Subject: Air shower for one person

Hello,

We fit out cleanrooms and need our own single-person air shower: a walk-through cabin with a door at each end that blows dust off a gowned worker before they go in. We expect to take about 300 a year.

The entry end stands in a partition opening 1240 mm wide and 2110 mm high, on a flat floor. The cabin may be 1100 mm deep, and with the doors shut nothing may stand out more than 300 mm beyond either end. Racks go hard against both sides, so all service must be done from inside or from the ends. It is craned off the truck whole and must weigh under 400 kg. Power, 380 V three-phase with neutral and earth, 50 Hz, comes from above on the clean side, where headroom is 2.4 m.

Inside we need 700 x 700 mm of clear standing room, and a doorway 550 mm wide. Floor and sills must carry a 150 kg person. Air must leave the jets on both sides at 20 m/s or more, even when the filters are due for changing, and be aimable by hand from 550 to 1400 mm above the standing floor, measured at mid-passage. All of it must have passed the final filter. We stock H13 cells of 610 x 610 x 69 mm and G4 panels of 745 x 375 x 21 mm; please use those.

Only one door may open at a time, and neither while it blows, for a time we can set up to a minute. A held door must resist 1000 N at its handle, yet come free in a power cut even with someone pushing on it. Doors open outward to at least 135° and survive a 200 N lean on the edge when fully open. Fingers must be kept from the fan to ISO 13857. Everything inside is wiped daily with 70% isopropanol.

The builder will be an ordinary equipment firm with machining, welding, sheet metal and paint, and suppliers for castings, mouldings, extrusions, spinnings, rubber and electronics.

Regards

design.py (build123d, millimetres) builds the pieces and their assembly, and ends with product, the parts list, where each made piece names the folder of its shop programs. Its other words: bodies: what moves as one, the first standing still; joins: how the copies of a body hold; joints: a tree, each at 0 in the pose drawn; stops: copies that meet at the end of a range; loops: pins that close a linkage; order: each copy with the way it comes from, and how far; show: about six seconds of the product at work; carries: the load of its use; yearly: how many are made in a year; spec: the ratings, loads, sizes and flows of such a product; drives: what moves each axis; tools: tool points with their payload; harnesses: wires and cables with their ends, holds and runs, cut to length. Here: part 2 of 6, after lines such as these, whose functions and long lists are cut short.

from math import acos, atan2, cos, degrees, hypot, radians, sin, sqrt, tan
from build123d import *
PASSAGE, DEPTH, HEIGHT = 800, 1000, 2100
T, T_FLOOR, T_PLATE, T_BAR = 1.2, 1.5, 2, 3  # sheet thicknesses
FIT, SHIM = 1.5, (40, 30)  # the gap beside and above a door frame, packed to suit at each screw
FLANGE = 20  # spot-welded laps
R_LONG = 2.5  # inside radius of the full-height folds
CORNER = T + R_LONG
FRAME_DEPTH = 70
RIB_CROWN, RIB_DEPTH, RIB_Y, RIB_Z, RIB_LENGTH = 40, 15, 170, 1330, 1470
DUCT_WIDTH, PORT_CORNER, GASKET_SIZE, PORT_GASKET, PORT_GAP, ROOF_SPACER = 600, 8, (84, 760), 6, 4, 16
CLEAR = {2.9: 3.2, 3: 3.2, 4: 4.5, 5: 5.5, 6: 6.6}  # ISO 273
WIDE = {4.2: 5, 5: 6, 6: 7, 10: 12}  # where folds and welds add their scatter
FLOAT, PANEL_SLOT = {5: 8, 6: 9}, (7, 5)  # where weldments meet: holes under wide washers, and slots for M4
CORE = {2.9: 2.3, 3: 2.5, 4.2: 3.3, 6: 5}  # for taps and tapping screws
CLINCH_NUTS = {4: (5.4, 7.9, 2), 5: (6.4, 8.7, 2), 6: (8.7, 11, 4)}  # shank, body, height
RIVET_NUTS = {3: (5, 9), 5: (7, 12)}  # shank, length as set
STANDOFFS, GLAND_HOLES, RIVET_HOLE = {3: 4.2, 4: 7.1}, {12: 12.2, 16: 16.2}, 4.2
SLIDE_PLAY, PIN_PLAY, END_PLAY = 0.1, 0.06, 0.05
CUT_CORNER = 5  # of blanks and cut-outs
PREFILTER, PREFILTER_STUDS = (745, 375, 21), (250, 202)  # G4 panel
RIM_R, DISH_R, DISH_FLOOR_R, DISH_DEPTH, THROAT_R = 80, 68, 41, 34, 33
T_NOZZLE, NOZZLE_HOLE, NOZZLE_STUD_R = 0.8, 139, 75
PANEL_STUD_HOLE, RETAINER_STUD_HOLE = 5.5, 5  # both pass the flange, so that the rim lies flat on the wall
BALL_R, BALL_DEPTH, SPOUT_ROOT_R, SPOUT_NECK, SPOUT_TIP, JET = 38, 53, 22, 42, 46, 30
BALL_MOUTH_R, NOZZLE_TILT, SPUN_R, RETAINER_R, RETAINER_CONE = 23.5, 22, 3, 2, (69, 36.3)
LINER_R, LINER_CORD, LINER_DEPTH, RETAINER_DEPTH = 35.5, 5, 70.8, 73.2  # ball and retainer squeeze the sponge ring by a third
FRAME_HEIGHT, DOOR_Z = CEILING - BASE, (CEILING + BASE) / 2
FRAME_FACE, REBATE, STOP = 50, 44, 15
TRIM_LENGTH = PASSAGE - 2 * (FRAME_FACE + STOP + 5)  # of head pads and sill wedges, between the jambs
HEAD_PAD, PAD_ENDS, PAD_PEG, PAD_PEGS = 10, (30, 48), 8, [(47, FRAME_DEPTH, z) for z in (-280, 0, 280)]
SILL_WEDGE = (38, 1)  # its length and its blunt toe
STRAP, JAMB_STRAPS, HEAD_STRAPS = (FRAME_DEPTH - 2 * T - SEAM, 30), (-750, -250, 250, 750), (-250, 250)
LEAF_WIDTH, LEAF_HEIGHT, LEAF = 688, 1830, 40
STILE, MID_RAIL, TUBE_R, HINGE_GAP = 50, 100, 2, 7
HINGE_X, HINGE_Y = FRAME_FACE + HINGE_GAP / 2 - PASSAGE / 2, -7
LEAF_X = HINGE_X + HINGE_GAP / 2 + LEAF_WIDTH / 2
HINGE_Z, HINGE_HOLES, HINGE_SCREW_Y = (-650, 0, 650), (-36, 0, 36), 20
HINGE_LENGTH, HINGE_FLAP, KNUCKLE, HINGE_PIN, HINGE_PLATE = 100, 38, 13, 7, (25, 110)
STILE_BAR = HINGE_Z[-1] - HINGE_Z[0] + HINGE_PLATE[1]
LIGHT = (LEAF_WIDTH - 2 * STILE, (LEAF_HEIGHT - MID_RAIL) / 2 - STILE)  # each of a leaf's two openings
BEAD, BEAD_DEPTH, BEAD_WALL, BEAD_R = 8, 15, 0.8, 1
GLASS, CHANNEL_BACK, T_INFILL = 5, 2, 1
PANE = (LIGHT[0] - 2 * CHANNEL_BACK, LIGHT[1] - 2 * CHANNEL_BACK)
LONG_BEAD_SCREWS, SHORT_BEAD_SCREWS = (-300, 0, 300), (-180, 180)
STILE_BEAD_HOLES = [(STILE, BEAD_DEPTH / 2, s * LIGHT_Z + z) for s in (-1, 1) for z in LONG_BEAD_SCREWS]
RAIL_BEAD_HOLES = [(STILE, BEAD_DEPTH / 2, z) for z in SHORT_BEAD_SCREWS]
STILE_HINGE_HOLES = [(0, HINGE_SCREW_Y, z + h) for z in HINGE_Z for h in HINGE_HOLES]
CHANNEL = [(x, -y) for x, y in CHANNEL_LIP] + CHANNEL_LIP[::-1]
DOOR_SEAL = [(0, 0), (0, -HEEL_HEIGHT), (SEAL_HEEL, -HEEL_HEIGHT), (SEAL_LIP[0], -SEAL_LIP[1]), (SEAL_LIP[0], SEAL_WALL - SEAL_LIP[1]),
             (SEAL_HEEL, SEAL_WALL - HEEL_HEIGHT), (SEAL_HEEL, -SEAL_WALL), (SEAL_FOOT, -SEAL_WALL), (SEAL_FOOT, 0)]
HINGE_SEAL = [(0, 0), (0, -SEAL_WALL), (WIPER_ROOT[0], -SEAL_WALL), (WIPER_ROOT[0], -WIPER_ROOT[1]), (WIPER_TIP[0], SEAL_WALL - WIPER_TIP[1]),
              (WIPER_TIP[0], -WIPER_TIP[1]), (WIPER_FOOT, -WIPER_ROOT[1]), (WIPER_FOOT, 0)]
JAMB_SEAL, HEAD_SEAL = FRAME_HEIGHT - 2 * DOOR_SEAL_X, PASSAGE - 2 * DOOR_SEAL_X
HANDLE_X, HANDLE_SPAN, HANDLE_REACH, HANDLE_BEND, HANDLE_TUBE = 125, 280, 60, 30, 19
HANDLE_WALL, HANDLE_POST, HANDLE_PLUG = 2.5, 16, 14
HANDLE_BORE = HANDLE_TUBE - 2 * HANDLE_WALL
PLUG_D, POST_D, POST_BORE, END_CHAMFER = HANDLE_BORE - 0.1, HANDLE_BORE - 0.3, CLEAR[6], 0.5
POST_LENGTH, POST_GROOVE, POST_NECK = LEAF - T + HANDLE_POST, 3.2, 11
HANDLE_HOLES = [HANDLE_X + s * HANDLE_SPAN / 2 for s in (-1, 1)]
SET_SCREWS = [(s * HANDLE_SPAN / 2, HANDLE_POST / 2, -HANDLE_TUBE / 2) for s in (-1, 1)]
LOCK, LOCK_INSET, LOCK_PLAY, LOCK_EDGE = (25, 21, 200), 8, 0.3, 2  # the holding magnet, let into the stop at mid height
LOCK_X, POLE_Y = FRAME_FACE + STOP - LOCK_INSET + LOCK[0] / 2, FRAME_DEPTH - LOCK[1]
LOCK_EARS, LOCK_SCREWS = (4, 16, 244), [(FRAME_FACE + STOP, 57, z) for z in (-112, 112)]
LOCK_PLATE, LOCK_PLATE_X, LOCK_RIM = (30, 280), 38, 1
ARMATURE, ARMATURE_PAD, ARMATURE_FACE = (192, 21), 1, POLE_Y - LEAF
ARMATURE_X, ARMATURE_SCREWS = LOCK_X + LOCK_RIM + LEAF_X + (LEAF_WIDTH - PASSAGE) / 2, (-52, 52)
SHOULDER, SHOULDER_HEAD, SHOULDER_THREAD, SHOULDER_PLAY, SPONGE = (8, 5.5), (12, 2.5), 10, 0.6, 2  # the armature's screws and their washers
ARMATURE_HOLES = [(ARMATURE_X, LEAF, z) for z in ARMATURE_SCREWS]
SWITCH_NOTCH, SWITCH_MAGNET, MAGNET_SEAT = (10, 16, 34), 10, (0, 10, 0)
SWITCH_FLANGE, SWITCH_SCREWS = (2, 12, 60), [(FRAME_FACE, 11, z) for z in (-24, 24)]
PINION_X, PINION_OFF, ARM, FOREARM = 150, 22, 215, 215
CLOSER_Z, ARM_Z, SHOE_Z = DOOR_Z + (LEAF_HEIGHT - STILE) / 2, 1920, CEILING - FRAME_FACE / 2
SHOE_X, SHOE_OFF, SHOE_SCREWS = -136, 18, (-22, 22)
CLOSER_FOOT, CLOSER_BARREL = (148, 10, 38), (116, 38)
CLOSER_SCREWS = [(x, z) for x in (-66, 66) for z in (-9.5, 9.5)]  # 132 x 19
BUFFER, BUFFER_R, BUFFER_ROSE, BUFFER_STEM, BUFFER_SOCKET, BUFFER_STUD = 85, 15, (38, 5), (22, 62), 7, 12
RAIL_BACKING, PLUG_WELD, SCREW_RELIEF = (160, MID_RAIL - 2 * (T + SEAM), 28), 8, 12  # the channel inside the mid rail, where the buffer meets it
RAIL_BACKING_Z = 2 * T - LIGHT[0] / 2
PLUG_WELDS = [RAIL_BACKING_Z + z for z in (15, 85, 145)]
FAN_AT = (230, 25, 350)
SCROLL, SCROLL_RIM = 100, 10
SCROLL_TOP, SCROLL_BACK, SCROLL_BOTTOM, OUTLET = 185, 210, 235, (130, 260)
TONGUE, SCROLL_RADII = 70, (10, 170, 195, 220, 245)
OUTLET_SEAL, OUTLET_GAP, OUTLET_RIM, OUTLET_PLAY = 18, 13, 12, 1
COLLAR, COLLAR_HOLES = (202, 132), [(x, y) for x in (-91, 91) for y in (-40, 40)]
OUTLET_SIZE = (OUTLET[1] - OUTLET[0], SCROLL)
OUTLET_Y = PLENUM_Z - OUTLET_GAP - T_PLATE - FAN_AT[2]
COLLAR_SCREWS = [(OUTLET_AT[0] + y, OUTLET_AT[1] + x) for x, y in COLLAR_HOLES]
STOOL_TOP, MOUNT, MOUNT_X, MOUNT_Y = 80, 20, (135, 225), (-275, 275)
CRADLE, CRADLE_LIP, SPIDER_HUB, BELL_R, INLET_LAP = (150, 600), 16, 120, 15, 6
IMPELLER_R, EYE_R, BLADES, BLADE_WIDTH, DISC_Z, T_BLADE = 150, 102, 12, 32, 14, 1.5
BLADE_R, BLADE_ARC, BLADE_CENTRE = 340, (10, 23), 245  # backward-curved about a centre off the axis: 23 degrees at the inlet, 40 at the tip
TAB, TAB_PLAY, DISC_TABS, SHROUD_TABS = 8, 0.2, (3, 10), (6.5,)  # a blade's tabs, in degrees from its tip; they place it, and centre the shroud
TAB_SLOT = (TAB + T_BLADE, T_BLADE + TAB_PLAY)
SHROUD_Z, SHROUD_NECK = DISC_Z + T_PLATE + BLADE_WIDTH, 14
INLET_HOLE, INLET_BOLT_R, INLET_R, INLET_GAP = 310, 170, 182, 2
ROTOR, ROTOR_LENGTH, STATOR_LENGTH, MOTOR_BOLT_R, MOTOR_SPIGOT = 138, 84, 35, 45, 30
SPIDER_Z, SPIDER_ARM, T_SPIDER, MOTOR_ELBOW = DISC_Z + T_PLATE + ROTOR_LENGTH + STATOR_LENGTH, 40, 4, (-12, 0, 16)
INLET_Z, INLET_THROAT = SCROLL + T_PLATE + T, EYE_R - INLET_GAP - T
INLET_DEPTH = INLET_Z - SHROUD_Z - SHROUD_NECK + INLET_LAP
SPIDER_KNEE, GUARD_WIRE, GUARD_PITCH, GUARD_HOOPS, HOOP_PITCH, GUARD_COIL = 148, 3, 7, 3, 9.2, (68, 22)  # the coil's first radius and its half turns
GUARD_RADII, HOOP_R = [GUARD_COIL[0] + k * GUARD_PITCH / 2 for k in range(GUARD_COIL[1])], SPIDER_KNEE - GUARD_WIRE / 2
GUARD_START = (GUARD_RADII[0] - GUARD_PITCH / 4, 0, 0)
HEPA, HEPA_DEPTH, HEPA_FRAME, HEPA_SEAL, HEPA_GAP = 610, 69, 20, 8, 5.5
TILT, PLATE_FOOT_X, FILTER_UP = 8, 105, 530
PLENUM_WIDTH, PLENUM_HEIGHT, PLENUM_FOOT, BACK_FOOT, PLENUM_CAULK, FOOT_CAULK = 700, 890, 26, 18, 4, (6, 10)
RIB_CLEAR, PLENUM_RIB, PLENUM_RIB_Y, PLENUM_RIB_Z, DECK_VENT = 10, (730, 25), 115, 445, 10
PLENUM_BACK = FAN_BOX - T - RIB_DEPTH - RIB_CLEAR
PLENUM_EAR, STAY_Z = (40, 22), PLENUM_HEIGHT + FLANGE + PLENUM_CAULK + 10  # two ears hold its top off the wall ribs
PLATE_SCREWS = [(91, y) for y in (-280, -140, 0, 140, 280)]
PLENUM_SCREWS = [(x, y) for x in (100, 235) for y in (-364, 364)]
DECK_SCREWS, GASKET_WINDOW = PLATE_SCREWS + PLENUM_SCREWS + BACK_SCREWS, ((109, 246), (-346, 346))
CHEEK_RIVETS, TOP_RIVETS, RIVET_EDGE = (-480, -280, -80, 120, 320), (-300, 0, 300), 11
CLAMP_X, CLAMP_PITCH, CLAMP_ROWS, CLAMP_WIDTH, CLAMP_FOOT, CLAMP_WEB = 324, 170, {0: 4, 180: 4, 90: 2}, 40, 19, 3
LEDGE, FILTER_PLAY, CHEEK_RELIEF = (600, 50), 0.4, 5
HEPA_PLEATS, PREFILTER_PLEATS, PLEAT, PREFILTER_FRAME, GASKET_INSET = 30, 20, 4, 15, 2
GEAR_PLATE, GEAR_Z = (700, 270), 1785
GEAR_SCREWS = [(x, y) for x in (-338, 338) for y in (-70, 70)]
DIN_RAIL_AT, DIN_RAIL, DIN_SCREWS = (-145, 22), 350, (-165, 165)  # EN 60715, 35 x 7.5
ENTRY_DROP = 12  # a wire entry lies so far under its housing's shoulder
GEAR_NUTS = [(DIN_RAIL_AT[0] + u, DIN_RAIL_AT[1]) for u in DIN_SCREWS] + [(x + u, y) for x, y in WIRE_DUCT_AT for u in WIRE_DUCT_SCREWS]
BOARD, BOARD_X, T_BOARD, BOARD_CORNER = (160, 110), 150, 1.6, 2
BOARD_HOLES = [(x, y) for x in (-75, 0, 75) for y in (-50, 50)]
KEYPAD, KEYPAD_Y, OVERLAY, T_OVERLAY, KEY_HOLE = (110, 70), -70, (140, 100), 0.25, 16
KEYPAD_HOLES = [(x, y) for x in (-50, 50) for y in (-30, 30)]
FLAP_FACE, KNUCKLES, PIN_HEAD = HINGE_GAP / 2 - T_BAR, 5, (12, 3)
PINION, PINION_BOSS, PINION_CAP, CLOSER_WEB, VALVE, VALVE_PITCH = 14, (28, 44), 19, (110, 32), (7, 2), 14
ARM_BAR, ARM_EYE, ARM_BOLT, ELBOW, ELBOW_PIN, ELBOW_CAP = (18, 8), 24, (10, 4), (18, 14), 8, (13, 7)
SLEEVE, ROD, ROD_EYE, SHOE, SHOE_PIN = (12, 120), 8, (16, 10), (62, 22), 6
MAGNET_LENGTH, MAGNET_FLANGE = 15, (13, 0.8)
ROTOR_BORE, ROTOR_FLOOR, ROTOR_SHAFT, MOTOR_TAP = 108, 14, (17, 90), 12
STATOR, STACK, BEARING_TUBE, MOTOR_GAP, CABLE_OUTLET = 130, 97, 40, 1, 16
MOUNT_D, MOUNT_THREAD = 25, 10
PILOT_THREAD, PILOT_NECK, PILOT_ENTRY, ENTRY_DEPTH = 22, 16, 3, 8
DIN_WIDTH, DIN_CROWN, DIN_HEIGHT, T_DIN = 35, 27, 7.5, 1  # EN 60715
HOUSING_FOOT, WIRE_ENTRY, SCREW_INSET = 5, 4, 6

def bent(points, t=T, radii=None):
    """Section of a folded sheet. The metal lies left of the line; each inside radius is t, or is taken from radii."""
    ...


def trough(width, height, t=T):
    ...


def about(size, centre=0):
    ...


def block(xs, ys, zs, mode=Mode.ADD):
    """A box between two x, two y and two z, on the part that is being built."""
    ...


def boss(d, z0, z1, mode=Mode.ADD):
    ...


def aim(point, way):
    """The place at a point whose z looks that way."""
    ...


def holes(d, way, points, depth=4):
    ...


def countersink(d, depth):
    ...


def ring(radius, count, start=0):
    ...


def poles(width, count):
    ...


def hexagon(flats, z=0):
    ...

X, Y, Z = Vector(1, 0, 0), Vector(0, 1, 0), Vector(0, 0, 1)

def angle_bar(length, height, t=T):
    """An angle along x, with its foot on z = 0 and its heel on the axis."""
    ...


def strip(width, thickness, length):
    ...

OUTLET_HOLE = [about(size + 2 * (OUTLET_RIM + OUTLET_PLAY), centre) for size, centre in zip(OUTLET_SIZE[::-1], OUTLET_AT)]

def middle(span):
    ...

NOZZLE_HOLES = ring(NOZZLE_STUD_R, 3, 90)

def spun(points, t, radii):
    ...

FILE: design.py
def make_nozzle_seat():
    return spun([(THROAT_R, -DISH_DEPTH), (DISH_FLOOR_R, -DISH_DEPTH), (DISH_R, 0), (RIM_R, 0)], T_NOZZLE, (SPUN_R, SPUN_R))


def make_nozzle_retainer():
    line = [(RIM_R, -T), (RETAINER_CONE[0], -T), (RETAINER_CONE[1], -RETAINER_DEPTH), (THROAT_R, -RETAINER_DEPTH)]
    with BuildPart() as part:
        add(spun(line, T_NOZZLE, (RETAINER_R, RETAINER_R)))
        holes(RETAINER_STUD_HOLE, Z, NOZZLE_HOLES)
    return part.part


def make_nozzle_ball():
    """A hollow ball about the origin, open behind and drawn out to a spout whose parallel end lets the jet leave at full bore."""
    root, mouth = Vector(SPOUT_ROOT_R, sqrt(BALL_R**2 - SPOUT_ROOT_R**2)), Vector(BALL_MOUTH_R, -sqrt(BALL_R**2 - BALL_MOUTH_R**2))
    inner, inset = BALL_R - T_NOZZLE, 0.8 * T_NOZZLE
    inner_root = Vector(SPOUT_ROOT_R - inset, sqrt(inner**2 - (SPOUT_ROOT_R - inset) ** 2))
    neck, inner_neck = Vector(JET / 2 + T_NOZZLE, SPOUT_NECK), Vector(JET / 2, SPOUT_NECK - T_NOZZLE / 4)
    with BuildPart() as part:
        with BuildSketch(Plane.XZ) as section:
            with BuildLine():
                ThreePointArc(mouth, (BALL_R, 0), root)
                Polyline(root, neck, (neck.X, SPOUT_TIP), (inner_neck.X, SPOUT_TIP), inner_neck, inner_root)
                ThreePointArc(inner_root, (inner, 0), mouth * (inner / BALL_R))
                Line(mouth * (inner / BALL_R), mouth)
            make_face()
            for corner, r in ((root, SPUN_R), (inner_root, SPUN_R + T_NOZZLE), (neck, SPUN_R), (inner_neck, SPUN_R + T_NOZZLE)):
                fillet(section.vertices().sort_by_distance(corner)[0], r)
        revolve(axis=Axis.Z)
    return part.part


# ======== Door frames and leaves

def member(section, length):
    """A length of section along z, mitred at both ends."""
    with BuildPart() as part:
        extrude(section, length / 2, both=True)
        with BuildSketch(Plane.XZ):
            Polygon((0, -length / 2), (MID_RAIL, MID_RAIL - length / 2), (MID_RAIL, length / 2 - MID_RAIL), (0, length / 2), align=None)
        extrude(amount=2 * FRAME_DEPTH, both=True, mode=Mode.INTERSECT)
    return part.part


def frame_line(back):
    """The polished side of a frame member, whose legs end at x = back."""
    wide = FRAME_FACE + STOP
    return [(back, 0), (FRAME_FACE, 0), (FRAME_FACE, REBATE), (wide, REBATE), (wide, FRAME_DEPTH), (back, FRAME_DEPTH)]


def mitre_waste():
    """What the laser takes from an end at z = 0. It cuts square to the sheet, so that the polished sides of two members meet all round the folds."""
    line = [Vector(p) for p in frame_line(FIT)]
    ways = [(b - a).normalized() for a, b in zip(line, line[1:])]
    stations = [(line[0] - ways[0] * CORNER, ways[0]), (line[0], ways[0])]
    for corner, a, b in zip(line[1:], ways, ways[1:]):
        radius = CORNER if a.cross(b).Z > 0 else R_LONG
        stations += [(corner + (b * (1 - c) - a * (1 - s)) * radius, a * c + b * s) for c, s in ring(1, 12)[:4]]
    stations += [(line[-1], ways[-1]), (line[-1] + ways[-1] * CORNER, ways[-1])]
    sections = []
    for spot, along in stations:
        across, cut = Z.cross(along) * T, Z * max(spot.X, FIT)
        sections.append(Wire.make_polygon([spot - across - Z, spot + across * 2 - Z, spot + across * 2 + cut, spot - across + cut]))
    return Solid.make_loft(sections, ruled=True)


def frame_member(length, back=FIT):
    waste = Pos(0, 0, -length / 2) * mitre_waste()
    with BuildPart() as part:
        extrude(bent(frame_line(back), T, [R_LONG] * 4), length / 2, both=True)
        add([waste, waste.mirror(Plane.XY)], mode=Mode.SUBTRACT)
    return part.part


def make_hinge_jamb():
    with BuildPart() as part:
        add(frame_member(FRAME_HEIGHT))
        holes(RIVET_NUTS[5][0], X, [(FRAME_FACE, HINGE_SCREW_Y, z + h) for z in HINGE_Z for h in HINGE_HOLES])
    return part.part


def lock_jamb(mortise_end):
    wide, deep, high = SWITCH_NOTCH
    with BuildPart() as part:
        add(frame_member(FRAME_HEIGHT))
        block((FRAME_FACE - wide, FRAME_FACE), (0, deep), about(high), Mode.SUBTRACT)
        block(about(LOCK[0] + 2 * LOCK_PLAY, LOCK_X), (REBATE, mortise_end), about(LOCK[2] + 2 * LOCK_PLAY), Mode.SUBTRACT)
        holes(RIVET_NUTS[5][0], X, LOCK_SCREWS)
        holes(RIVET_NUTS[3][0], X, SWITCH_SCREWS)
    return part.part


def make_lock_jamb():
    return lock_jamb(FRAME_DEPTH)


def make_sill():
    return frame_member(PASSAGE, 0)


def head(hand):
    with BuildPart() as part:
        add(frame_member(PASSAGE))
        holes(RIVET_NUTS[5][0], Y, [(FRAME_FACE / 2, 0, hand * (SHOE_X + x)) for x in SHOE_SCREWS])
        holes(PAD_PEG, Y, PAD_PEGS)
    return part.part


def make_entry_head():
    return head(1)


def make_exit_head():
    return head(-1)


def make_frame_strap():
    with BuildPart() as part:
        Box(T_BAR, *STRAP, align=(Align.MIN, Align.CENTER, Align.CENTER))
        holes(RIVET_NUTS[5][0], X, [(0, 0, 0)])
    return part.part


def make_hinge_plate():
    with BuildPart() as part:
        Box(T_BAR, *HINGE_PLATE, align=(Align.MAX, Align.CENTER, Align.CENTER))
        holes(RIVET_NUTS[5][0], X, [(0, 0, h) for h in HINGE_HOLES])
    return part.part


def make_lock_plate():
    """Bridges the magnet's cut-out, inside the jamb's inner leg."""
    return strip(LOCK_PLATE[0], T_BAR, LOCK_PLATE[1])


def tube(width, depth, wall=T, radius=TUBE_R):
    with BuildSketch() as section:
        with Locations((width / 2, depth / 2)):
            RectangleRounded(width, depth, radius)
            RectangleRounded(width - 2 * wall, depth - 2 * wall, radius - wall, mode=Mode.SUBTRACT)
    return section.sketch


def stile():
    with BuildPart() as part:
        add(member(tube(STILE, LEAF), LEAF_HEIGHT))
        holes(CORE[2.9], X, STILE_BEAD_HOLES)
    return part.part


def make_hinge_stile():
    with BuildPart() as part:
        add(stile())
        holes(RIVET_NUTS[5][0], X, STILE_HINGE_HOLES)
    return part.part


def make_stile_bar():
    """Lies inside the hinge stile, where the rivet nuts of all three hinges grip it."""
    with BuildPart() as part:
        Box(T_BAR, HINGE_PLATE[0], STILE_BAR, align=(Align.MIN, Align.CENTER, Align.CENTER))
        holes(RIVET_NUTS[5][0], X, [(0, 0, z) for *_, z in STILE_HINGE_HOLES])
    return part.part


def make_lock_stile():
    with BuildPart() as part:
        add(stile())
        holes(RIVET_NUTS[5][0], Y, ARMATURE_HOLES)
        holes(SWITCH_MAGNET, X, [MAGNET_SEAT])
    return part.part


def make_armature_bar():
    """Lies inside the lock stile, where the armature's rivet nuts grip it, and spreads the magnet's pull."""
    with BuildPart() as part:
        Box(HINGE_PLATE[0], T_BAR, LOCK[2], align=(Align.CENTER, Align.MAX, Align.CENTER))
        holes(RIVET_NUTS[5][0], Y, [(0, 0, z) for z in ARMATURE_SCREWS])
    return part.part


def make_bottom_rail():
    with BuildPart() as part:
        add(member(tube(STILE, LEAF), LEAF_WIDTH))
        holes(CORE[2.9], X, RAIL_BEAD_HOLES)
    return part.part


def closer_holes(hand):
    return [(STILE / 2 + z, 0, hand * (HINGE_X + PINION_X - LEAF_X + x)) for x, z in CLOSER_SCREWS]


def top_rail(hand):
    with BuildPart() as part:
        add(make_bottom_rail())
        holes(RIVET_NUTS[5][0], Y, closer_holes(hand))
    return part.part


def make_entry_top_rail():
    return top_rail(1)


def make_exit_top_rail():
    return top_rail(-1)


def make_mid_rail():
    with BuildPart() as part:
        extrude(tube(MID_RAIL, LEAF), LIGHT[0] / 2, both=True)
        holes(CORE[2.9], X, [(x, BEAD_DEPTH / 2, z) for x in (0, MID_RAIL) for z in SHORT_BEAD_SCREWS])
        holes(HANDLE_BORE, Y, [(MID_RAIL / 2, 0, z) for z in HANDLE_HOLES])
        holes(CLEAR[6], Y, [(MID_RAIL / 2, LEAF, z) for z in HANDLE_HOLES])
        holes(PLUG_WELD, X, [(x, LEAF / 2, z) for x in (0, MID_RAIL) for z in PLUG_WELDS])
    return part.part


def make_rail_backing():
    """Wedged against the mid rail's outer face and plug welded under the glazing channels; its folds are cut away for the beads' screws."""
    length, width, height = RAIL_BACKING
    with BuildPart() as part:
        extrude(Plane.XY.offset(RAIL_BACKING_Z) * trough(width, height, T_BAR), length)
        for x in about(width):
            block(about(2 * SCREW_RELIEF, x), (0, SCREW_RELIEF), about(SCREW_RELIEF / 2, SHORT_BEAD_SCREWS[0]), Mode.SUBTRACT)
    return part.part


def bead(length, screws=()):
    with BuildPart() as part:
        add(member(tube(BEAD, BEAD_DEPTH, BEAD_WALL, BEAD_R), length))
        if screws:
            holes(CLEAR[2.9], X, [(0, BEAD_DEPTH / 2, z) for z in screws], BEAD)
    return part.part


def make_long_stop():
    return bead(LIGHT[1])


def make_short_stop():
    return bead(LIGHT[0])


def make_long_bead():
    return bead(LIGHT[1], LONG_BEAD_SCREWS)


def make_short_bead():
    return bead(LIGHT[0], SHORT_BEAD_SCREWS)


def rubber_member(outline, length):
    with BuildSketch() as section:
        Polygon(*outline, align=None)
    return member(section.sketch, length)


def make_long_channel():
    return rubber_member(CHANNEL, LIGHT[1])


def make_short_channel():
    return rubber_member(CHANNEL, LIGHT[0])


def make_pane():
    return strip(PANE[0], GLASS, PANE[1])


def make_infill():
    """Its edges are hemmed open to the thickness of the glass, so that the same channel takes it."""
    with BuildPart() as part:
        for plane, across, along in ((Plane.XY, *PANE), (Plane.ZY, *PANE[::-1])):
            with BuildSketch(plane):
                SlotOverall(across, GLASS)
                SlotOverall(across - 2 * T_INFILL, GLASS - 2 * T_INFILL, mode=Mode.SUBTRACT)
                Rectangle(across - 2 * BEAD, GLASS, align=(Align.CENTER, Align.MAX), mode=Mode.SUBTRACT)
            extrude(amount=(along - GLASS) / 2, both=True)
        with BuildSketch(Plane.XZ.offset(GLASS / 2 - T_INFILL)):
            with GridLocations(PANE[0] - GLASS - 6, PANE[1] - GLASS - 6, 2, 2):
                Rectangle(6, 6)
        extrude(amount=T_INFILL, mode=Mode.SUBTRACT)
    return part.part


def make_hinge_seal():
    return rubber_member(HINGE_SEAL, JAMB_SEAL)


def lock_seal(hand):
    """From a corner of the frame to the magnet."""
    with BuildPart() as part:
        add(rubber_member(DOOR_SEAL, JAMB_SEAL))
        split(bisect_by=Plane(origin=Z * hand * (LOCK[2] / 2 + LOCK_PLAY), z_dir=Z * hand))
    return part.part


def make_right_lock_seal():
    return lock_seal(1)


def make_left_lock_seal():
    return lock_seal(-1)


def make_head_seal():
    return rubber_member(DOOR_SEAL, HEAD_SEAL)


def make_head_pad():
    """Wraps the inner edge of a door head. Its pegs snap into the steel, so that it comes off by hand before the ceiling panel."""
    (top, outer), low, back = PAD_ENDS, FRAME_FACE + STOP, FRAME_DEPTH
    nose = (low + HEAD_PAD, back + HEAD_PAD)
    with BuildPart() as part:
        with BuildSketch() as section:
            Polygon((top, back), (low, back), (low, outer), (nose[0], outer), nose, (top, nose[1]), align=None)
            fillet(section.vertices().sort_by_distance(nose)[0], HEAD_PAD)
        extrude(amount=TRIM_LENGTH / 2, both=True)
        with Locations(*(aim(spot, Y) for spot in PAD_PEGS)):
            boss(PAD_PEG, -T, 0)
            boss(PAD_PEG + 1.5, -T - 2, -T)
    return part.part


def make_sill_wedge():
    """Leads a toe from the tread up to the sill's rounded edge."""
    reach, toe = SILL_WEDGE
    with BuildPart() as part:
        with BuildSketch():
            Polygon((FRAME_FACE, FRAME_DEPTH), (FRAME_FACE + STOP - CORNER, FRAME_DEPTH),
                    (FRAME_FACE + toe, FRAME_DEPTH + reach), (FRAME_FACE, FRAME_DEPTH + reach), align=None)
        extrude(amount=TRIM_LENGTH / 2, both=True)
    return part.part


def make_inner_handle():
    half = HANDLE_SPAN / 2
    with BuildPart() as part:
        with BuildLine():
            FilletPolyline((-half, 0), (-half, HANDLE_REACH), (half, HANDLE_REACH), (half, 0), radius=HANDLE_BEND)
        with BuildSketch(Plane(origin=(-half, 0, 0), z_dir=Y)):
            Circle(HANDLE_TUBE / 2)
            Circle(HANDLE_BORE / 2, mode=Mode.SUBTRACT)
        sweep()
    return part.part


def make_outer_handle():
    with BuildPart() as part:
        add(make_inner_handle())
        holes(3, Z, SET_SCREWS)
    return part.part


def make_handle_plug():
    with BuildPart() as part:
        boss(PLUG_D, 0, HANDLE_PLUG)
        chamfer(part.edges().filter_by(GeomType.CIRCLE), END_CHAMFER)
        Hole(3)
    return part.part


def make_handle_post():
    """Stands on the mid rail's far wall; the outer handle's set screw sits in its groove."""
    groove = [POST_LENGTH - (HANDLE_POST + s * POST_GROOVE) / 2 for s in (1, -1)]
    with BuildPart() as part:
        boss(POST_D, 0, POST_LENGTH)
        chamfer(part.edges().filter_by(GeomType.CIRCLE), END_CHAMFER)
        boss(HANDLE_BORE, *groove, Mode.SUBTRACT)
        boss(POST_NECK, *groove)
        Hole(POST_BORE / 2)
    return part.part


# ======== Bought door hardware

def hinge_flap(side, knuckles):
    pitch, leaf = HINGE_LENGTH / KNUCKLES, (side * FLAP_FACE, side * HINGE_GAP / 2)
    with BuildPart() as part:
        block(leaf, (KNUCKLE / 2 + FLAP_FACE, HINGE_FLAP), about(HINGE_LENGTH))
        for k in knuckles:
            span = about(pitch - PIN_PLAY, k * pitch)
            boss(KNUCKLE, *span)
            block(leaf, (0, KNUCKLE), span)
        Hole((HINGE_PIN + PIN_PLAY * (side > 0)) / 2)
        with Locations(*(aim((leaf[0], HINGE_SCREW_Y - HINGE_Y, h), X * -side) for h in HINGE_HOLES)):
            countersink(5, HINGE_GAP)
    return part.part


def make_frame_flap():
    return hinge_flap(-1, (-2, 0, 2))


def make_door_flap():
    return hinge_flap(1, (-1, 1))


def make_hinge_pin():
    """A knurl under its head bites in the top knuckle; drawn plain"""
    across, high = PIN_HEAD
    with BuildPart() as part:
        boss(across, HINGE_LENGTH / 2, HINGE_LENGTH / 2 + high)
        fillet(part.edges().sort_by(Axis.Z)[-1], high / 2)
        boss(HINGE_PIN, *about(HINGE_LENGTH))
    return part.part


def make_closer_body():
    """Origin on the pinion; the door's face lies at y = PINION_OFF."""
    (long, thick, high), (length, barrel) = CLOSER_FOOT, CLOSER_BARREL
    with BuildPart() as part:
        Cylinder(barrel / 2, length, rotation=(0, 90, 0))
        fillet(part.edges().filter_by(GeomType.CIRCLE), (length - CLOSER_WEB[0]) / 2)
        block(about(long), (PINION_OFF - thick, PINION_OFF), about(high))
        block(about(CLOSER_WEB[0]), (0, PINION_OFF), about(CLOSER_WEB[1]))
        boss(PINION_BOSS[0], *about(PINION_BOSS[1]))
        Hole((PINION + PIN_PLAY) / 2)
        holes(CLEAR[5], Y, [(x, PINION_OFF, z) for x, z in CLOSER_SCREWS], thick)
        holes(VALVE[0], X, [(-length / 2, 0, z) for z in about(VALVE_PITCH)], VALVE[1])  # closing and latching speed
        holes(VALVE[0], X, [(length / 2, 0, 0)], VALVE[1])  # backcheck
    return part.part


def make_closer_arm():
    """The pinion with its cap, and the main arm along x."""
    z, seat, (wide, thick) = ARM_Z - CLOSER_Z, PINION_BOSS[1] / 2 + END_PLAY, ARM_BAR
    with BuildPart() as part:
        boss(wide, -PINION_BOSS[1] / 2 - PINION_CAP, -seat)
        fillet(part.edges().sort_by(Axis.Z)[0], 5)
        boss(PINION, -seat, z)
        boss(wide, seat, z)
        with BuildSketch(Plane.XY.offset(z)):
            Circle(ARM_EYE / 2)
            with Locations((ARM / 2, 0)):
                SlotCenterToCenter(ARM, wide)
        extrude(amount=thick)
        extrude(hexagon(ARM_BOLT[0], z + thick), ARM_BOLT[1])
        with Locations((ARM, 0, SHOE_Z - CLOSER_Z + ELBOW[1] / 2)):
            boss(ELBOW_PIN, -ELBOW[1], 0)
            boss(ELBOW_CAP[0], 0, ELBOW_CAP[1])
    return part.part


def make_closer_forearm():
    """From the elbow along x: a sleeve, and the rod that screws into it."""
    with BuildPart() as part:
        boss(ELBOW[0], *about(ELBOW[1] - 2 * END_PLAY))
        with Locations(aim((0, 0, 0), X)):
            boss(SLEEVE[0], 0, SLEEVE[1])
            boss(ROD, SLEEVE[1], FOREARM)
        with Locations((FOREARM, 0)):
            boss(ROD_EYE[0], *about(ROD_EYE[1] - 2 * END_PLAY))
            Hole((SHOE_PIN + PIN_PLAY) / 2)
        Hole((ELBOW_PIN + PIN_PLAY) / 2)
    return part.part


def make_closer_shoe():
    fork = ROD_EYE[1] / 2
    with BuildPart() as part:
        with BuildSketch(Plane.XZ.offset(-SHOE_OFF)):
            RectangleRounded(*SHOE, CUT_CORNER)
        extrude(amount=T_BAR)
        for span in ((-fork - T_BAR, -fork), (fork, fork + T_BAR)):
            boss(ELBOW[0], *span)
            block(about(ELBOW[0]), (0, SHOE_OFF), span)
        boss(SHOE_PIN, -fork, fork)
        holes(CLEAR[5], Y, [(x, SHOE_OFF, 0) for x in SHOE_SCREWS])
    return part.part


def make_buffer_post():
    with BuildPart() as part:
        for across, high in (BUFFER_ROSE, BUFFER_STEM):
            boss(across, 0, high)
        boss(6, -BUFFER_STUD, 0)
    return part.part


def make_buffer_tip():
    across, high = BUFFER_STEM
    with BuildPart() as part:
        with BuildSketch(Plane.XZ):
            with BuildLine():
                Polyline((0, BUFFER), (0, high), (across / 2, high), (across / 2, high - BUFFER_SOCKET), (BUFFER_R, high - BUFFER_SOCKET), (BUFFER_R, BUFFER - BUFFER_R))
                TangentArc((0, BUFFER), (BUFFER_R, BUFFER - BUFFER_R), tangent=X)
            make_face()
        revolve(axis=Axis.Z)
    return part.part


def make_lock_magnet():
    """It fills the stop's cut-out, and the armature enters a recess over its poles.
    Nothing enters the leaf, so the door is free when the current stops, however hard it is pushed."""
    (thick, wide, long), (face, y, _) = LOCK_EARS, LOCK_SCREWS[0]
    with BuildPart() as part:
        block(about(LOCK[0], LOCK_X), (REBATE, FRAME_DEPTH), about(LOCK[2]))
        fillet(part.edges().group_by(Axis.X)[-1].sort_by(Axis.Y)[-1], LOCK_EDGE)
        block(about(LOCK[0], LOCK_X + LOCK_RIM), (REBATE, POLE_Y), about(LOCK[2] - 2 * LOCK_RIM), Mode.SUBTRACT)
        block((face, face + LOCK[0]), (REBATE, POLE_Y), about(LOCK[2]), Mode.SUBTRACT)
        fillet(part.edges().group_by(Axis.X)[-1].filter_by(Axis.Y), LOCK_EDGE / 2)
        block((face, face + thick), about(wide, y), about(long))
        with Locations(*(aim(X * thick + spot, X) for spot in LOCK_SCREWS)):
            countersink(5, thick)
    return part.part


def armature_layer(z0, z1):
    with BuildPart() as part:
        with BuildSketch(Plane.XY.offset(z0)):
            RectangleRounded(*ARMATURE, LOCK_EDGE)
        extrude(amount=z1 - z0)
        with Locations(*((x, 0, ARMATURE_FACE) for x in ARMATURE_SCREWS)):
            CounterBoreHole((SHOULDER[0] + SHOULDER_PLAY) / 2, SHOULDER_HEAD[0] / 2 + SHOULDER_PLAY, ARMATURE_FACE - SHOULDER[1] + SPONGE, ARMATURE_FACE)
    return part.part


def make_armature():
    """Floats on two shoulder screws: their sponge washers let it rock and come 1 forward, so that the magnet draws it flat on to the poles."""
    return armature_layer(ARMATURE_PAD, ARMATURE_FACE)


def make_armature_pad():
    """Takes the knock as the door shuts; the leaf's face is z = 0."""
    return armature_layer(0, ARMATURE_PAD)


def make_armature_screw():
    """Its shoulder is drawn tight on the leaf, at z = 0."""
    top = SHOULDER[1] + SHOULDER_HEAD[1]
    with BuildPart() as part:
        boss(SHOULDER_HEAD[0], SHOULDER[1], top)
        boss(SHOULDER[0], 0, SHOULDER[1])
        boss(5, -SHOULDER_THREAD, 0)
        extrude(hexagon(4, top), -SHOULDER_HEAD[1], mode=Mode.SUBTRACT)
    return part.part


def make_door_switch():
    """Goes into its notch from the rebate."""
    (wide, deep, high), (thick, across, long) = SWITCH_NOTCH, SWITCH_FLANGE
    with BuildPart() as part:
        block((FRAME_FACE - wide + LOCK_PLAY, FRAME_FACE), (T, deep - LOCK_PLAY), about(high - 2 * LOCK_PLAY))
        block((FRAME_FACE, FRAME_FACE + thick), about(across, SWITCH_SCREWS[0][1]), about(long))
        with Locations(*(aim(X * thick + spot, X) for spot in SWITCH_SCREWS)):
            countersink(3, thick)
    return part.part


def make_switch_magnet():
    with BuildPart() as part:
        boss(SWITCH_MAGNET - SLIDE_PLAY, 0, MAGNET_LENGTH)
        boss(MAGNET_FLANGE[0], -MAGNET_FLANGE[1], 0)
    return part.part


# ======== Fan

INLET_BOLTS, MOTOR_BOLTS = ring(INLET_BOLT_R, 4), ring(MOTOR_BOLT_R, 4)


def make_scroll_back():
    right, left, top = OUTLET[1] + SCROLL_RIM, -SCROLL_BACK - SCROLL_RIM, SCROLL_TOP + SCROLL_RIM
    neck, bottom = OUTLET[0] - SCROLL_RIM, STOOL_TOP + MOUNT + T_PLATE - FAN_AT[2]
    with BuildPart() as part:
        with BuildSketch() as outline:
            Polygon((right, OUTLET_Y), (neck, OUTLET_Y), (neck, top), (left, top), (left, bottom), (right, bottom), align=None)
            fillet(outline.vertices().sort_by_distance((left, top))[0], SCROLL_RADII[2] + SCROLL_RIM)
        extrude(amount=T_PLATE)
    return part.part


def make_scroll_front():
    with BuildPart() as part:
        add(make_scroll_back())
        Hole(INLET_HOLE / 2)
        holes(CLINCH_NUTS[6][0], Z, INLET_BOLTS)
    return part.part


def make_scroll_wrap():
    """A spiral of four arcs, from the tongue round to the outlet."""
    line = [(OUTLET[0], OUTLET_Y), (OUTLET[0], SCROLL_TOP - TONGUE), (OUTLET[0] - TONGUE, SCROLL_TOP), (-SCROLL_BACK, SCROLL_TOP),
            (-SCROLL_BACK, -SCROLL_BOTTOM), (OUTLET[1], -SCROLL_BOTTOM), (OUTLET[1], OUTLET_Y)]
    with BuildPart() as part:
        extrude(bent(line[::-1], T, SCROLL_RADII[::-1]), SCROLL)
    return part.part


def outlet_frame(length, width, thickness):
    with BuildPart() as part:
        with BuildSketch():
            RectangleRounded(length, width, CUT_CORNER)
            Rectangle(*OUTLET_SIZE, mode=Mode.SUBTRACT)
        extrude(amount=thickness)
    return part.part


def make_outlet_flange():
    """Open over its whole section: the bolted HEPA filter and the screwed nozzle panel stand between it and a hand."""
    return outlet_frame(*(size + 2 * FLANGE for size in OUTLET_SIZE), T_PLATE)


def make_outlet_seal():
    return outlet_frame(*(size + 2 * OUTLET_RIM for size in OUTLET_SIZE), OUTLET_SEAL)


def make_outlet_collar():
    """Screwed to the plenum's floor from above once the fan stands; it presses the seal through the deck on to the fan's flange."""
    with BuildPart() as part:
        add(outlet_frame(*COLLAR, T_BAR))
        holes(WIDE[5], Z, COLLAR_HOLES)
    return part.part


def make_fan_cradle():
    with BuildPart() as part:
        extrude(Plane.XZ * trough(CRADLE[0], CRADLE_LIP, T_PLATE), CRADLE[1] / 2, both=True)
        holes(WIDE[6], Z, [(x - middle(MOUNT_X), y) for x in MOUNT_X for y in MOUNT_Y])
    return part.part


def make_inlet_ring():
    """A bell mouth that reaches into the shroud; its outer face is z = 0."""
    with BuildPart() as part:
        add(spun([(INLET_R, 0), (INLET_THROAT, 0), (INLET_THROAT, -INLET_DEPTH)], T, (BELL_R,)))
        holes(CLEAR[6], Z, INLET_BOLTS)
    return part.part

def make_motor_spider():
    """Four cranked arms that hold the stator before the inlet; its feet stand on z = 0."""
    knee, high = SPIDER_KNEE, SPIDER_Z - INLET_Z
    arm = bent([(-INLET_R, 0), (-knee, 0), (-knee, high), (knee, high), (knee, 0), (INLET_R, 0)], T_SPIDER)
    with BuildPart() as part:
        for plane in (Plane.XZ, Plane.YZ):
            extrude(plane * arm, SPIDER_ARM / 2, both=True)
        boss(SPIDER_HUB, high, high + T_SPIDER)
        Hole(MOTOR_SPIGOT / 2 + 0.1)
        holes(CLEAR[6], Z, INLET_BOLTS + [(x, y, high) for x, y in MOTOR_BOLTS])
    return part.part


def make_guard_coil():
    """A flat spiral of half turns under the spider's arms, from the stator to the top hoop. No gap is over 8 wide, to ISO 13857."""
    with BuildPart() as part:
        with BuildLine():
            for k, radius in enumerate(GUARD_RADII):
                CenterArc(((-1) ** (k + 1) * GUARD_PITCH / 4, 0), radius, 180 * k, 180)
        with BuildSketch(Plane(origin=GUARD_START, z_dir=Y)):
            Circle(GUARD_WIRE / 2)
        sweep()
    return part.part


def make_guard_hoop():
    with BuildPart() as part:
        Torus(HOOP_R, GUARD_WIRE / 2)
    return part.part


BLADE_SPOTS = [Rot(0, 0, 360 * k / BLADES) * Pos(-BLADE_CENTRE, 0) * Rot(0, 0, -BLADE_ARC[1]) for k in range(BLADES)]


def tab_spots(tabs):
    """The places of these tabs on all blades, with x along the blade."""
    return [spot * Rot(0, 0, angle) * Pos(BLADE_R - T_BLADE / 2, 0) * Rot(0, 0, 90) for spot in BLADE_SPOTS for angle in tabs]


def tab_slots(tabs):
    with BuildSketch() as shape:
        with Locations(*tab_spots(tabs)):
            SlotOverall(*TAB_SLOT)
    return shape.sketch


def make_impeller_disc():
    with BuildPart() as part:
        boss(2 * IMPELLER_R, 0, T_PLATE)
        Hole(MOTOR_SPIGOT / 2)
        holes(CLEAR[6], Z, MOTOR_BOLTS)
        extrude(tab_slots(DISC_TABS), T_PLATE, mode=Mode.SUBTRACT)
    return part.part


def make_impeller_blade():
    """A rolled strip about the origin, with tabs on both edges."""
    half = degrees(TAB / 2 / BLADE_R)
    patches = [(0, BLADE_ARC[1] - BLADE_ARC[0], 0, BLADE_WIDTH), *((angle - half, 2 * half, -T_PLATE, T_PLATE) for angle in DISC_TABS),
               *((angle - half, 2 * half, BLADE_WIDTH, T_BLADE) for angle in SHROUD_TABS)]
    with BuildPart() as part:
        for start, arc, z, high in patches:
            with BuildSketch(Plane(Rot(0, 0, start) * Plane.XZ.location)):
                with Locations((BLADE_R, z)):
                    Rectangle(T_BLADE, high, align=(Align.MAX, Align.MIN))
            revolve(axis=Axis.Z, revolution_arc=arc)
    return part.part


def make_impeller_shroud():
    with BuildPart() as part:
        add(spun([(EYE_R, SHROUD_NECK), (EYE_R, 0), (IMPELLER_R, 0)], T_BLADE, (SPUN_R,)))
        extrude(tab_slots(SHROUD_TABS), T_BLADE, mode=Mode.SUBTRACT)
    return part.part


def make_motor_rotor():
    """The turning bell of the external-rotor motor; its flange face is z = 0."""
    with BuildPart() as part:
        boss(ROTOR, 0, ROTOR_LENGTH)
        fillet(part.edges().sort_by(Axis.Z)[0], 6)
        boss(ROTOR_BORE, ROTOR_FLOOR, ROTOR_LENGTH, Mode.SUBTRACT)
        boss(ROTOR_SHAFT[0], ROTOR_FLOOR, ROTOR_FLOOR + ROTOR_SHAFT[1])
        boss(MOTOR_SPIGOT - 0.04, -T_PLATE, 0)
        holes(6, Z, MOTOR_BOLTS, MOTOR_TAP)
    return part.part


def make_motor_stator():
    """Its mounting face is z = 0; the stack and the bearing tube reach into the rotor."""
    tube_end = ROTOR_FLOOR + END_PLAY - STATOR_LENGTH - ROTOR_LENGTH
    with BuildPart() as part:
        boss(STATOR, MOTOR_GAP - STATOR_LENGTH, 0)
        fillet(part.edges().sort_by(Axis.Z)[-1], 5)
        boss(ROTOR_BORE - MOTOR_GAP, -STACK, 0)
        boss(BEARING_TUBE, tube_end, 0)
        boss(ROTOR_SHAFT[0] + PIN_PLAY, tube_end, -ROTOR_FLOOR, Mode.SUBTRACT)
        boss(MOTOR_SPIGOT, 0, T_BAR)
        boss(CABLE_OUTLET, T_BAR, MOTOR_ELBOW[2] + CABLE_OUTLET / 2)
        with Locations(aim(MOTOR_ELBOW, X)):
            boss(CABLE_OUTLET - 2, 0, -MOTOR_ELBOW[0])
        holes(6, Z, MOTOR_BOLTS, MOTOR_TAP)
    return part.part


def make_fan_mount():
    with BuildPart() as part:
        boss(MOUNT_D, 0, MOUNT)
        boss(6, -MOUNT_THREAD, 0)
        boss(6, MOUNT - MOUNT_THREAD, MOUNT, Mode.SUBTRACT)
    return part.part


# ======== Plenum and filters. The plenum is a closed box, made and caulked on the bench; z = 0 on its floor.

FACING = Plane(origin=(0, 0, 0), x_dir=-Y, z_dir=-X).location  # in a side box: z toward the passage, y up
SLOPE = Pos(PLATE_FOOT_X, 0, T_PLATE) * Rot(0, TILT, 0) * Pos(0, 0, FILTER_UP) * FACING  # the middle of the filter's seat
CLAMP_SPOTS = [Rot(0, 0, a) * Pos(CLAMP_X, y) for a, count in CLAMP_ROWS.items() for y in poles(count * CLAMP_PITCH, count)]
SLOPE_RIVETS = [(SLOPE * Pos(s * PLENUM_WIDTH / 2, y, RIVET_EDGE)).position for s in (-1, 1) for y in CHEEK_RIVETS]
BACK_RIVETS = [Vector(PLENUM_BACK, y, PLENUM_HEIGHT + RIVET_EDGE) for y in TOP_RIVETS]
STAY_SPOTS = [(PLENUM_BACK - T, y, STAY_Z) for y in (-RIB_Y, RIB_Y)]
PLATE_HALF, PLATE_BACK, PLATE_RISE = PLENUM_WIDTH / 2 - T, PLENUM_BACK - T - T_PLATE, PLENUM_HEIGHT - T_PLATE
PLATE_LINE = [(PLATE_BACK, PLENUM_HEIGHT + FLANGE), (PLATE_BACK, PLENUM_HEIGHT), (PLATE_FOOT_X + PLATE_RISE * tan(radians(TILT)), PLENUM_HEIGHT),
              (PLATE_FOOT_X, T_PLATE), (PLATE_FOOT_X - PLENUM_FOOT, T_PLATE)]
PLATE_LAP = (CHEEK_RELIEF - FILTER_UP, CHEEK_RELIEF - FILTER_UP + PLATE_RISE)  # its ends, up the slope


def make_plenum():
    """Its edges stand beyond the filter plate's laps, as a land for the sealant."""
    half, front = PLENUM_WIDTH / 2, PLATE_FOOT_X - FLANGE - PLENUM_CAULK + 1
    with BuildPart() as part:
        extrude(Plane.XY.offset(2 * T) * bent([(front, -half), (PLENUM_BACK, -half), (PLENUM_BACK, half), (front, half)]), PLENUM_HEIGHT + FLANGE + PLENUM_CAULK - 2 * T)
        split(bisect_by=Plane(SLOPE).offset(FLANGE + PLENUM_CAULK), keep=Keep.BOTTOM)
        extrude(Plane.XZ * bent([(PLENUM_BACK - T, 3 * T), (PLENUM_BACK - T, 0), (PLENUM_BACK + BACK_FOOT, 0)]), half - 2 * T, both=True)
        with BuildSketch(Plane.YZ.offset(PLENUM_BACK - T)):
            with Locations(*((y, STAY_Z + PLENUM_EAR[1] / 2) for y in (-RIB_Y, RIB_Y))):
                RectangleRounded(PLENUM_EAR[0], 2 * PLENUM_EAR[1], CUT_CORNER, align=(Align.CENTER, Align.MAX))
        extrude(amount=T)
        for line in ([(half - T, 3 * T), (half - T, 0), (half + PLENUM_FOOT, 0)], [(-half - PLENUM_FOOT, 0), (T - half, 0), (T - half, 3 * T)]):
            extrude(Plane.YZ.offset(front) * bent(line), PLENUM_BACK - 2 * T - front)
        holes(FLOAT[5], Z, PLENUM_SCREWS)
        holes(FLOAT[5], X, STAY_SPOTS)
        holes(RIVET_HOLE, Y, SLOPE_RIVETS)
        holes(RIVET_HOLE, X, BACK_RIVETS)
    return part.part


def make_plenum_rib():
    return angle_bar(*PLENUM_RIB)


def plenum_plan():
    """The outline round all four feet."""
    front, back = PLATE_FOOT_X - PLENUM_FOOT, PLENUM_BACK + BACK_FOOT
    with BuildSketch() as outline:
        with Locations(((front + back) / 2, 0)):
            RectangleRounded(back - front, PLENUM_WIDTH + 2 * PLENUM_FOOT, T_PLATE)
    return outline.sketch


def make_plenum_floor():
    with BuildPart() as part:
        extrude(plenum_plan(), -T_PLATE)
        block(*OUTLET_HOLE, (-T_PLATE, 0), Mode.SUBTRACT)
        holes(FLOAT[5], Z, DECK_SCREWS)
        holes(CLINCH_NUTS[5][0], Z, COLLAR_SCREWS)
    return part.part


def make_plenum_gasket():
    """One ring without a joint; the screws squeeze it by a third, down to the spacers."""
    with BuildPart() as part:
        extrude(plenum_plan(), PORT_GASKET)
        block(*GASKET_WINDOW, (0, PORT_GASKET), Mode.SUBTRACT)
        holes(ROOF_SPACER, Z, PLATE_SCREWS + PLENUM_SCREWS, PORT_GASKET)
    return part.part


def make_filter_plate():
    """Seat for a 610 x 610 x 69 HEPA cell."""
    with BuildPart() as part:
        extrude(Plane.XZ * bent(PLATE_LINE, T_PLATE), PLATE_HALF - 2 * T_PLATE, both=True)
        extrude(SLOPE * Pos(0, PLATE_LAP[0], -T_PLATE) * Rot(90, 0, 0) * trough(2 * PLATE_HALF, FLANGE + T_PLATE, T_PLATE), -PLATE_RISE)
        with BuildSketch(Plane(SLOPE)):
            RectangleRounded(HEPA - 2 * HEPA_FRAME, HEPA - 2 * HEPA_FRAME, CUT_CORNER)
            with Locations(*CLAMP_SPOTS):
                Circle(3)
        extrude(amount=2 * T_PLATE, both=True, mode=Mode.SUBTRACT)
        holes(FLOAT[5], Z, PLATE_SCREWS)
        holes(RIVET_HOLE, Y, SLOPE_RIVETS)
        holes(RIVET_HOLE, X, BACK_RIVETS)
    return part.part


def make_plenum_sealant():
    """Laid from outside on the bench, along each lap of the filter plate and into its corner reliefs, so that no air passes the filter by."""
    side, (low, high) = (PLATE_HALF - 2 * T_PLATE, PLATE_HALF), PLATE_LAP
    with BuildPart() as lap:
        block((-side[0], -side[1]), PLATE_LAP, (-2 * T_PLATE, FLANGE))
    with BuildPart() as run:
        block((-side[0], -side[1]), (low - CHEEK_RELIEF, high + CHEEK_RELIEF), (-T_PLATE / 2, FLANGE + PLENUM_CAULK))
    with BuildPart() as part:
        extrude(Plane.XZ.offset(-side[1]) * bent(PLATE_LINE, T_PLATE), 2 * T_PLATE)
        add(SLOPE * run.part)
        add(SLOPE * lap.part, mode=Mode.SUBTRACT)
        block((PLATE_BACK, PLATE_BACK + T_PLATE), (0, PLATE_HALF), (PLENUM_HEIGHT + FLANGE, PLENUM_HEIGHT + FLANGE + PLENUM_CAULK))
        mirror(about=Plane.XZ)
        add(make_plenum(), mode=Mode.SUBTRACT)
    return part.part


def make_deck_sealant():
    """A fillet all round the inside of the plenum's floor, which the pressure drives into the welded laps. It fills the folds and stands well up the flat walls."""
    (wide, high), lean = FOOT_CAULK, tan(radians(TILT))
    front, back = PLATE_FOOT_X + T_PLATE / cos(radians(TILT)) - T_PLATE * lean, PLENUM_BACK - T
    with BuildPart() as room:
        for z, inset in ((0, wide), (high, T / 2)):
            with BuildSketch(Plane.XY.offset(z)):
                with Locations((back - inset, 0)):
                    Rectangle(back - front - z * lean - 2 * inset, 2 * (PLATE_HALF - inset), align=(Align.MAX, Align.CENTER))
        loft(ruled=True)
    with BuildPart() as part:
        with BuildSketch(Plane.XZ):
            Polygon((front, 0), (back, 0), (back, high), (front + high * lean, high), align=None)
        extrude(amount=PLATE_HALF, both=True)
        fillet(part.edges().filter_by(Axis.Z), T)
        block((front - 2 * T_PLATE, back + 2 * T), about(2 * (PLATE_HALF + 2 * T)), (0, T))
        block((front - T_PLATE, back + T / 2), about(2 * PLATE_HALF + T), (0, 2 * T))
        add([room.part, make_filter_plate(), make_plenum(), make_plenum_sealant()], mode=Mode.SUBTRACT)
    return part.part


def make_filter_ledge():
    """The cell stands on it and leans on its seat; its other three sides take loose clamps."""
    return angle_bar(*LEDGE, T_PLATE)


def make_filter_clamp():
    """Origin on its stud. Drawn home, its toe squeezes the filter's gasket by 30%."""
    web, high = HEPA / 2 + CLAMP_WEB - CLAMP_X, HEPA_GAP + HEPA_DEPTH
    with BuildPart() as part:
        extrude(Plane.XZ * bent([(web - HEPA_FRAME, high), (web, high), (web, 0), (CLAMP_FOOT, 0)], T_BAR), CLAMP_WIDTH / 2, both=True)
        Hole(CLEAR[6] / 2)
    return part.part


def filter_frame(length, width, depth, rim):
    with BuildPart() as part:
        with BuildSketch():
            Rectangle(length, width)
            Rectangle(length - 2 * rim, width - 2 * rim, mode=Mode.SUBTRACT)
        extrude(amount=depth)
    return part.part


def pleats(length, width, depth, count):
    folds = [(length * (k / (2 * count) - 0.5), depth - 1.5 * PLEAT if k % 2 else PLEAT / 2) for k in range(2 * count + 1)]
    with BuildPart() as part:
        with BuildSketch(Plane.XZ):
            Polygon(*folds, *[(x, z + PLEAT) for x, z in reversed(folds)], align=None)
        extrude(amount=width / 2, both=True)
    return part.part


def make_hepa_frame():
    return filter_frame(HEPA, HEPA, HEPA_DEPTH, HEPA_FRAME)


def make_hepa_medium():
    return pleats(HEPA - 2 * HEPA_FRAME, HEPA - 2 * HEPA_FRAME, HEPA_DEPTH, HEPA_PLEATS)


def make_hepa_gasket():
    return filter_frame(HEPA - 2 * GASKET_INSET, HEPA - 2 * GASKET_INSET, HEPA_SEAL, HEPA_FRAME - 2 * GASKET_INSET)


def make_prefilter_frame():
    return filter_frame(*PREFILTER, PREFILTER_FRAME)


def make_prefilter_medium():
    return pleats(PREFILTER[0] - 2 * PREFILTER_FRAME, PREFILTER[1] - 2 * PREFILTER_FRAME, PREFILTER[2], PREFILTER_PLEATS)


# ======== Electrics

def make_gear_plate():
    with BuildPart() as part:
        with BuildSketch():
            RectangleRounded(*GEAR_PLATE, CUT_CORNER)
        extrude(amount=-T_PLATE)
        holes(CLEAR[4], Z, GEAR_SCREWS)
        holes(CLINCH_NUTS[4][0], Z, GEAR_NUTS)
        holes(STANDOFFS[3], Z, [(BOARD_X + x, y) for x, y in BOARD_HOLES])
    return part.part


def board(size, spots):
    with BuildPart() as part:
        with BuildSketch():
            RectangleRounded(*size, BOARD_CORNER)
        extrude(amount=T_BOARD)
        holes(CLEAR[3], Z, spots)
    return part.part


def make_control_board():
    return board(BOARD, BOARD_HOLES)


def make_keypad_board():
    return board(KEYPAD, KEYPAD_HOLES)


def make_keypad_overlay():
    with BuildPart() as part:
        with BuildSketch():
            RectangleRounded(*OVERLAY, CUT_CORNER)
        extrude(amount=T_OVERLAY)
    return part.part


def make_din_rail():
    half = [(DIN_CROWN / 2, 0), (DIN_CROWN / 2, DIN_HEIGHT - T_DIN), (DIN_WIDTH / 2, DIN_HEIGHT - T_DIN)]
    with BuildPart() as part:
        extrude(Plane.YZ * bent([(-y, z) for y, z in reversed(half)] + half, T_DIN, [T_DIN / 2] * 4), DIN_RAIL / 2, both=True)
        holes(CLEAR[4], Z, [(x, 0) for x in DIN_SCREWS])
    return part.part


def shoulder(depth):
    return round(0.7 * depth)


def housing(width, height, depth, above="", below=""):
    """A stepped housing, with a wire entry and a screw for each of its terminals."""
    across, step = about(width), shoulder(depth)
    with BuildPart() as part:
        block(across, about(height), (HOUSING_FOOT, step))
        block(across, about(height / 2), (step, depth))
        for s, names in ((1, above), (-1, below)):
            if names:
                xs = poles(width, len(names.split()))
                holes(WIRE_ENTRY, Y, [(x, s * height / 2, step - ENTRY_DROP) for x in xs], ENTRY_DEPTH)
                holes(CLEAR[4], Z, [(x, s * (height / 2 - SCREW_INSET), step) for x in xs])
    return part.part


def rail_housing(width, *sizes):
    with BuildPart() as part:
        add(housing(width, *sizes))
        block(about(width), about(DIN_WIDTH), (DIN_HEIGHT - T_DIN, DIN_HEIGHT), Mode.SUBTRACT)
        block(about(width), about(DIN_WIDTH - T_DIN), (HOUSING_FOOT, DIN_HEIGHT - T_DIN), Mode.SUBTRACT)
    return part.part
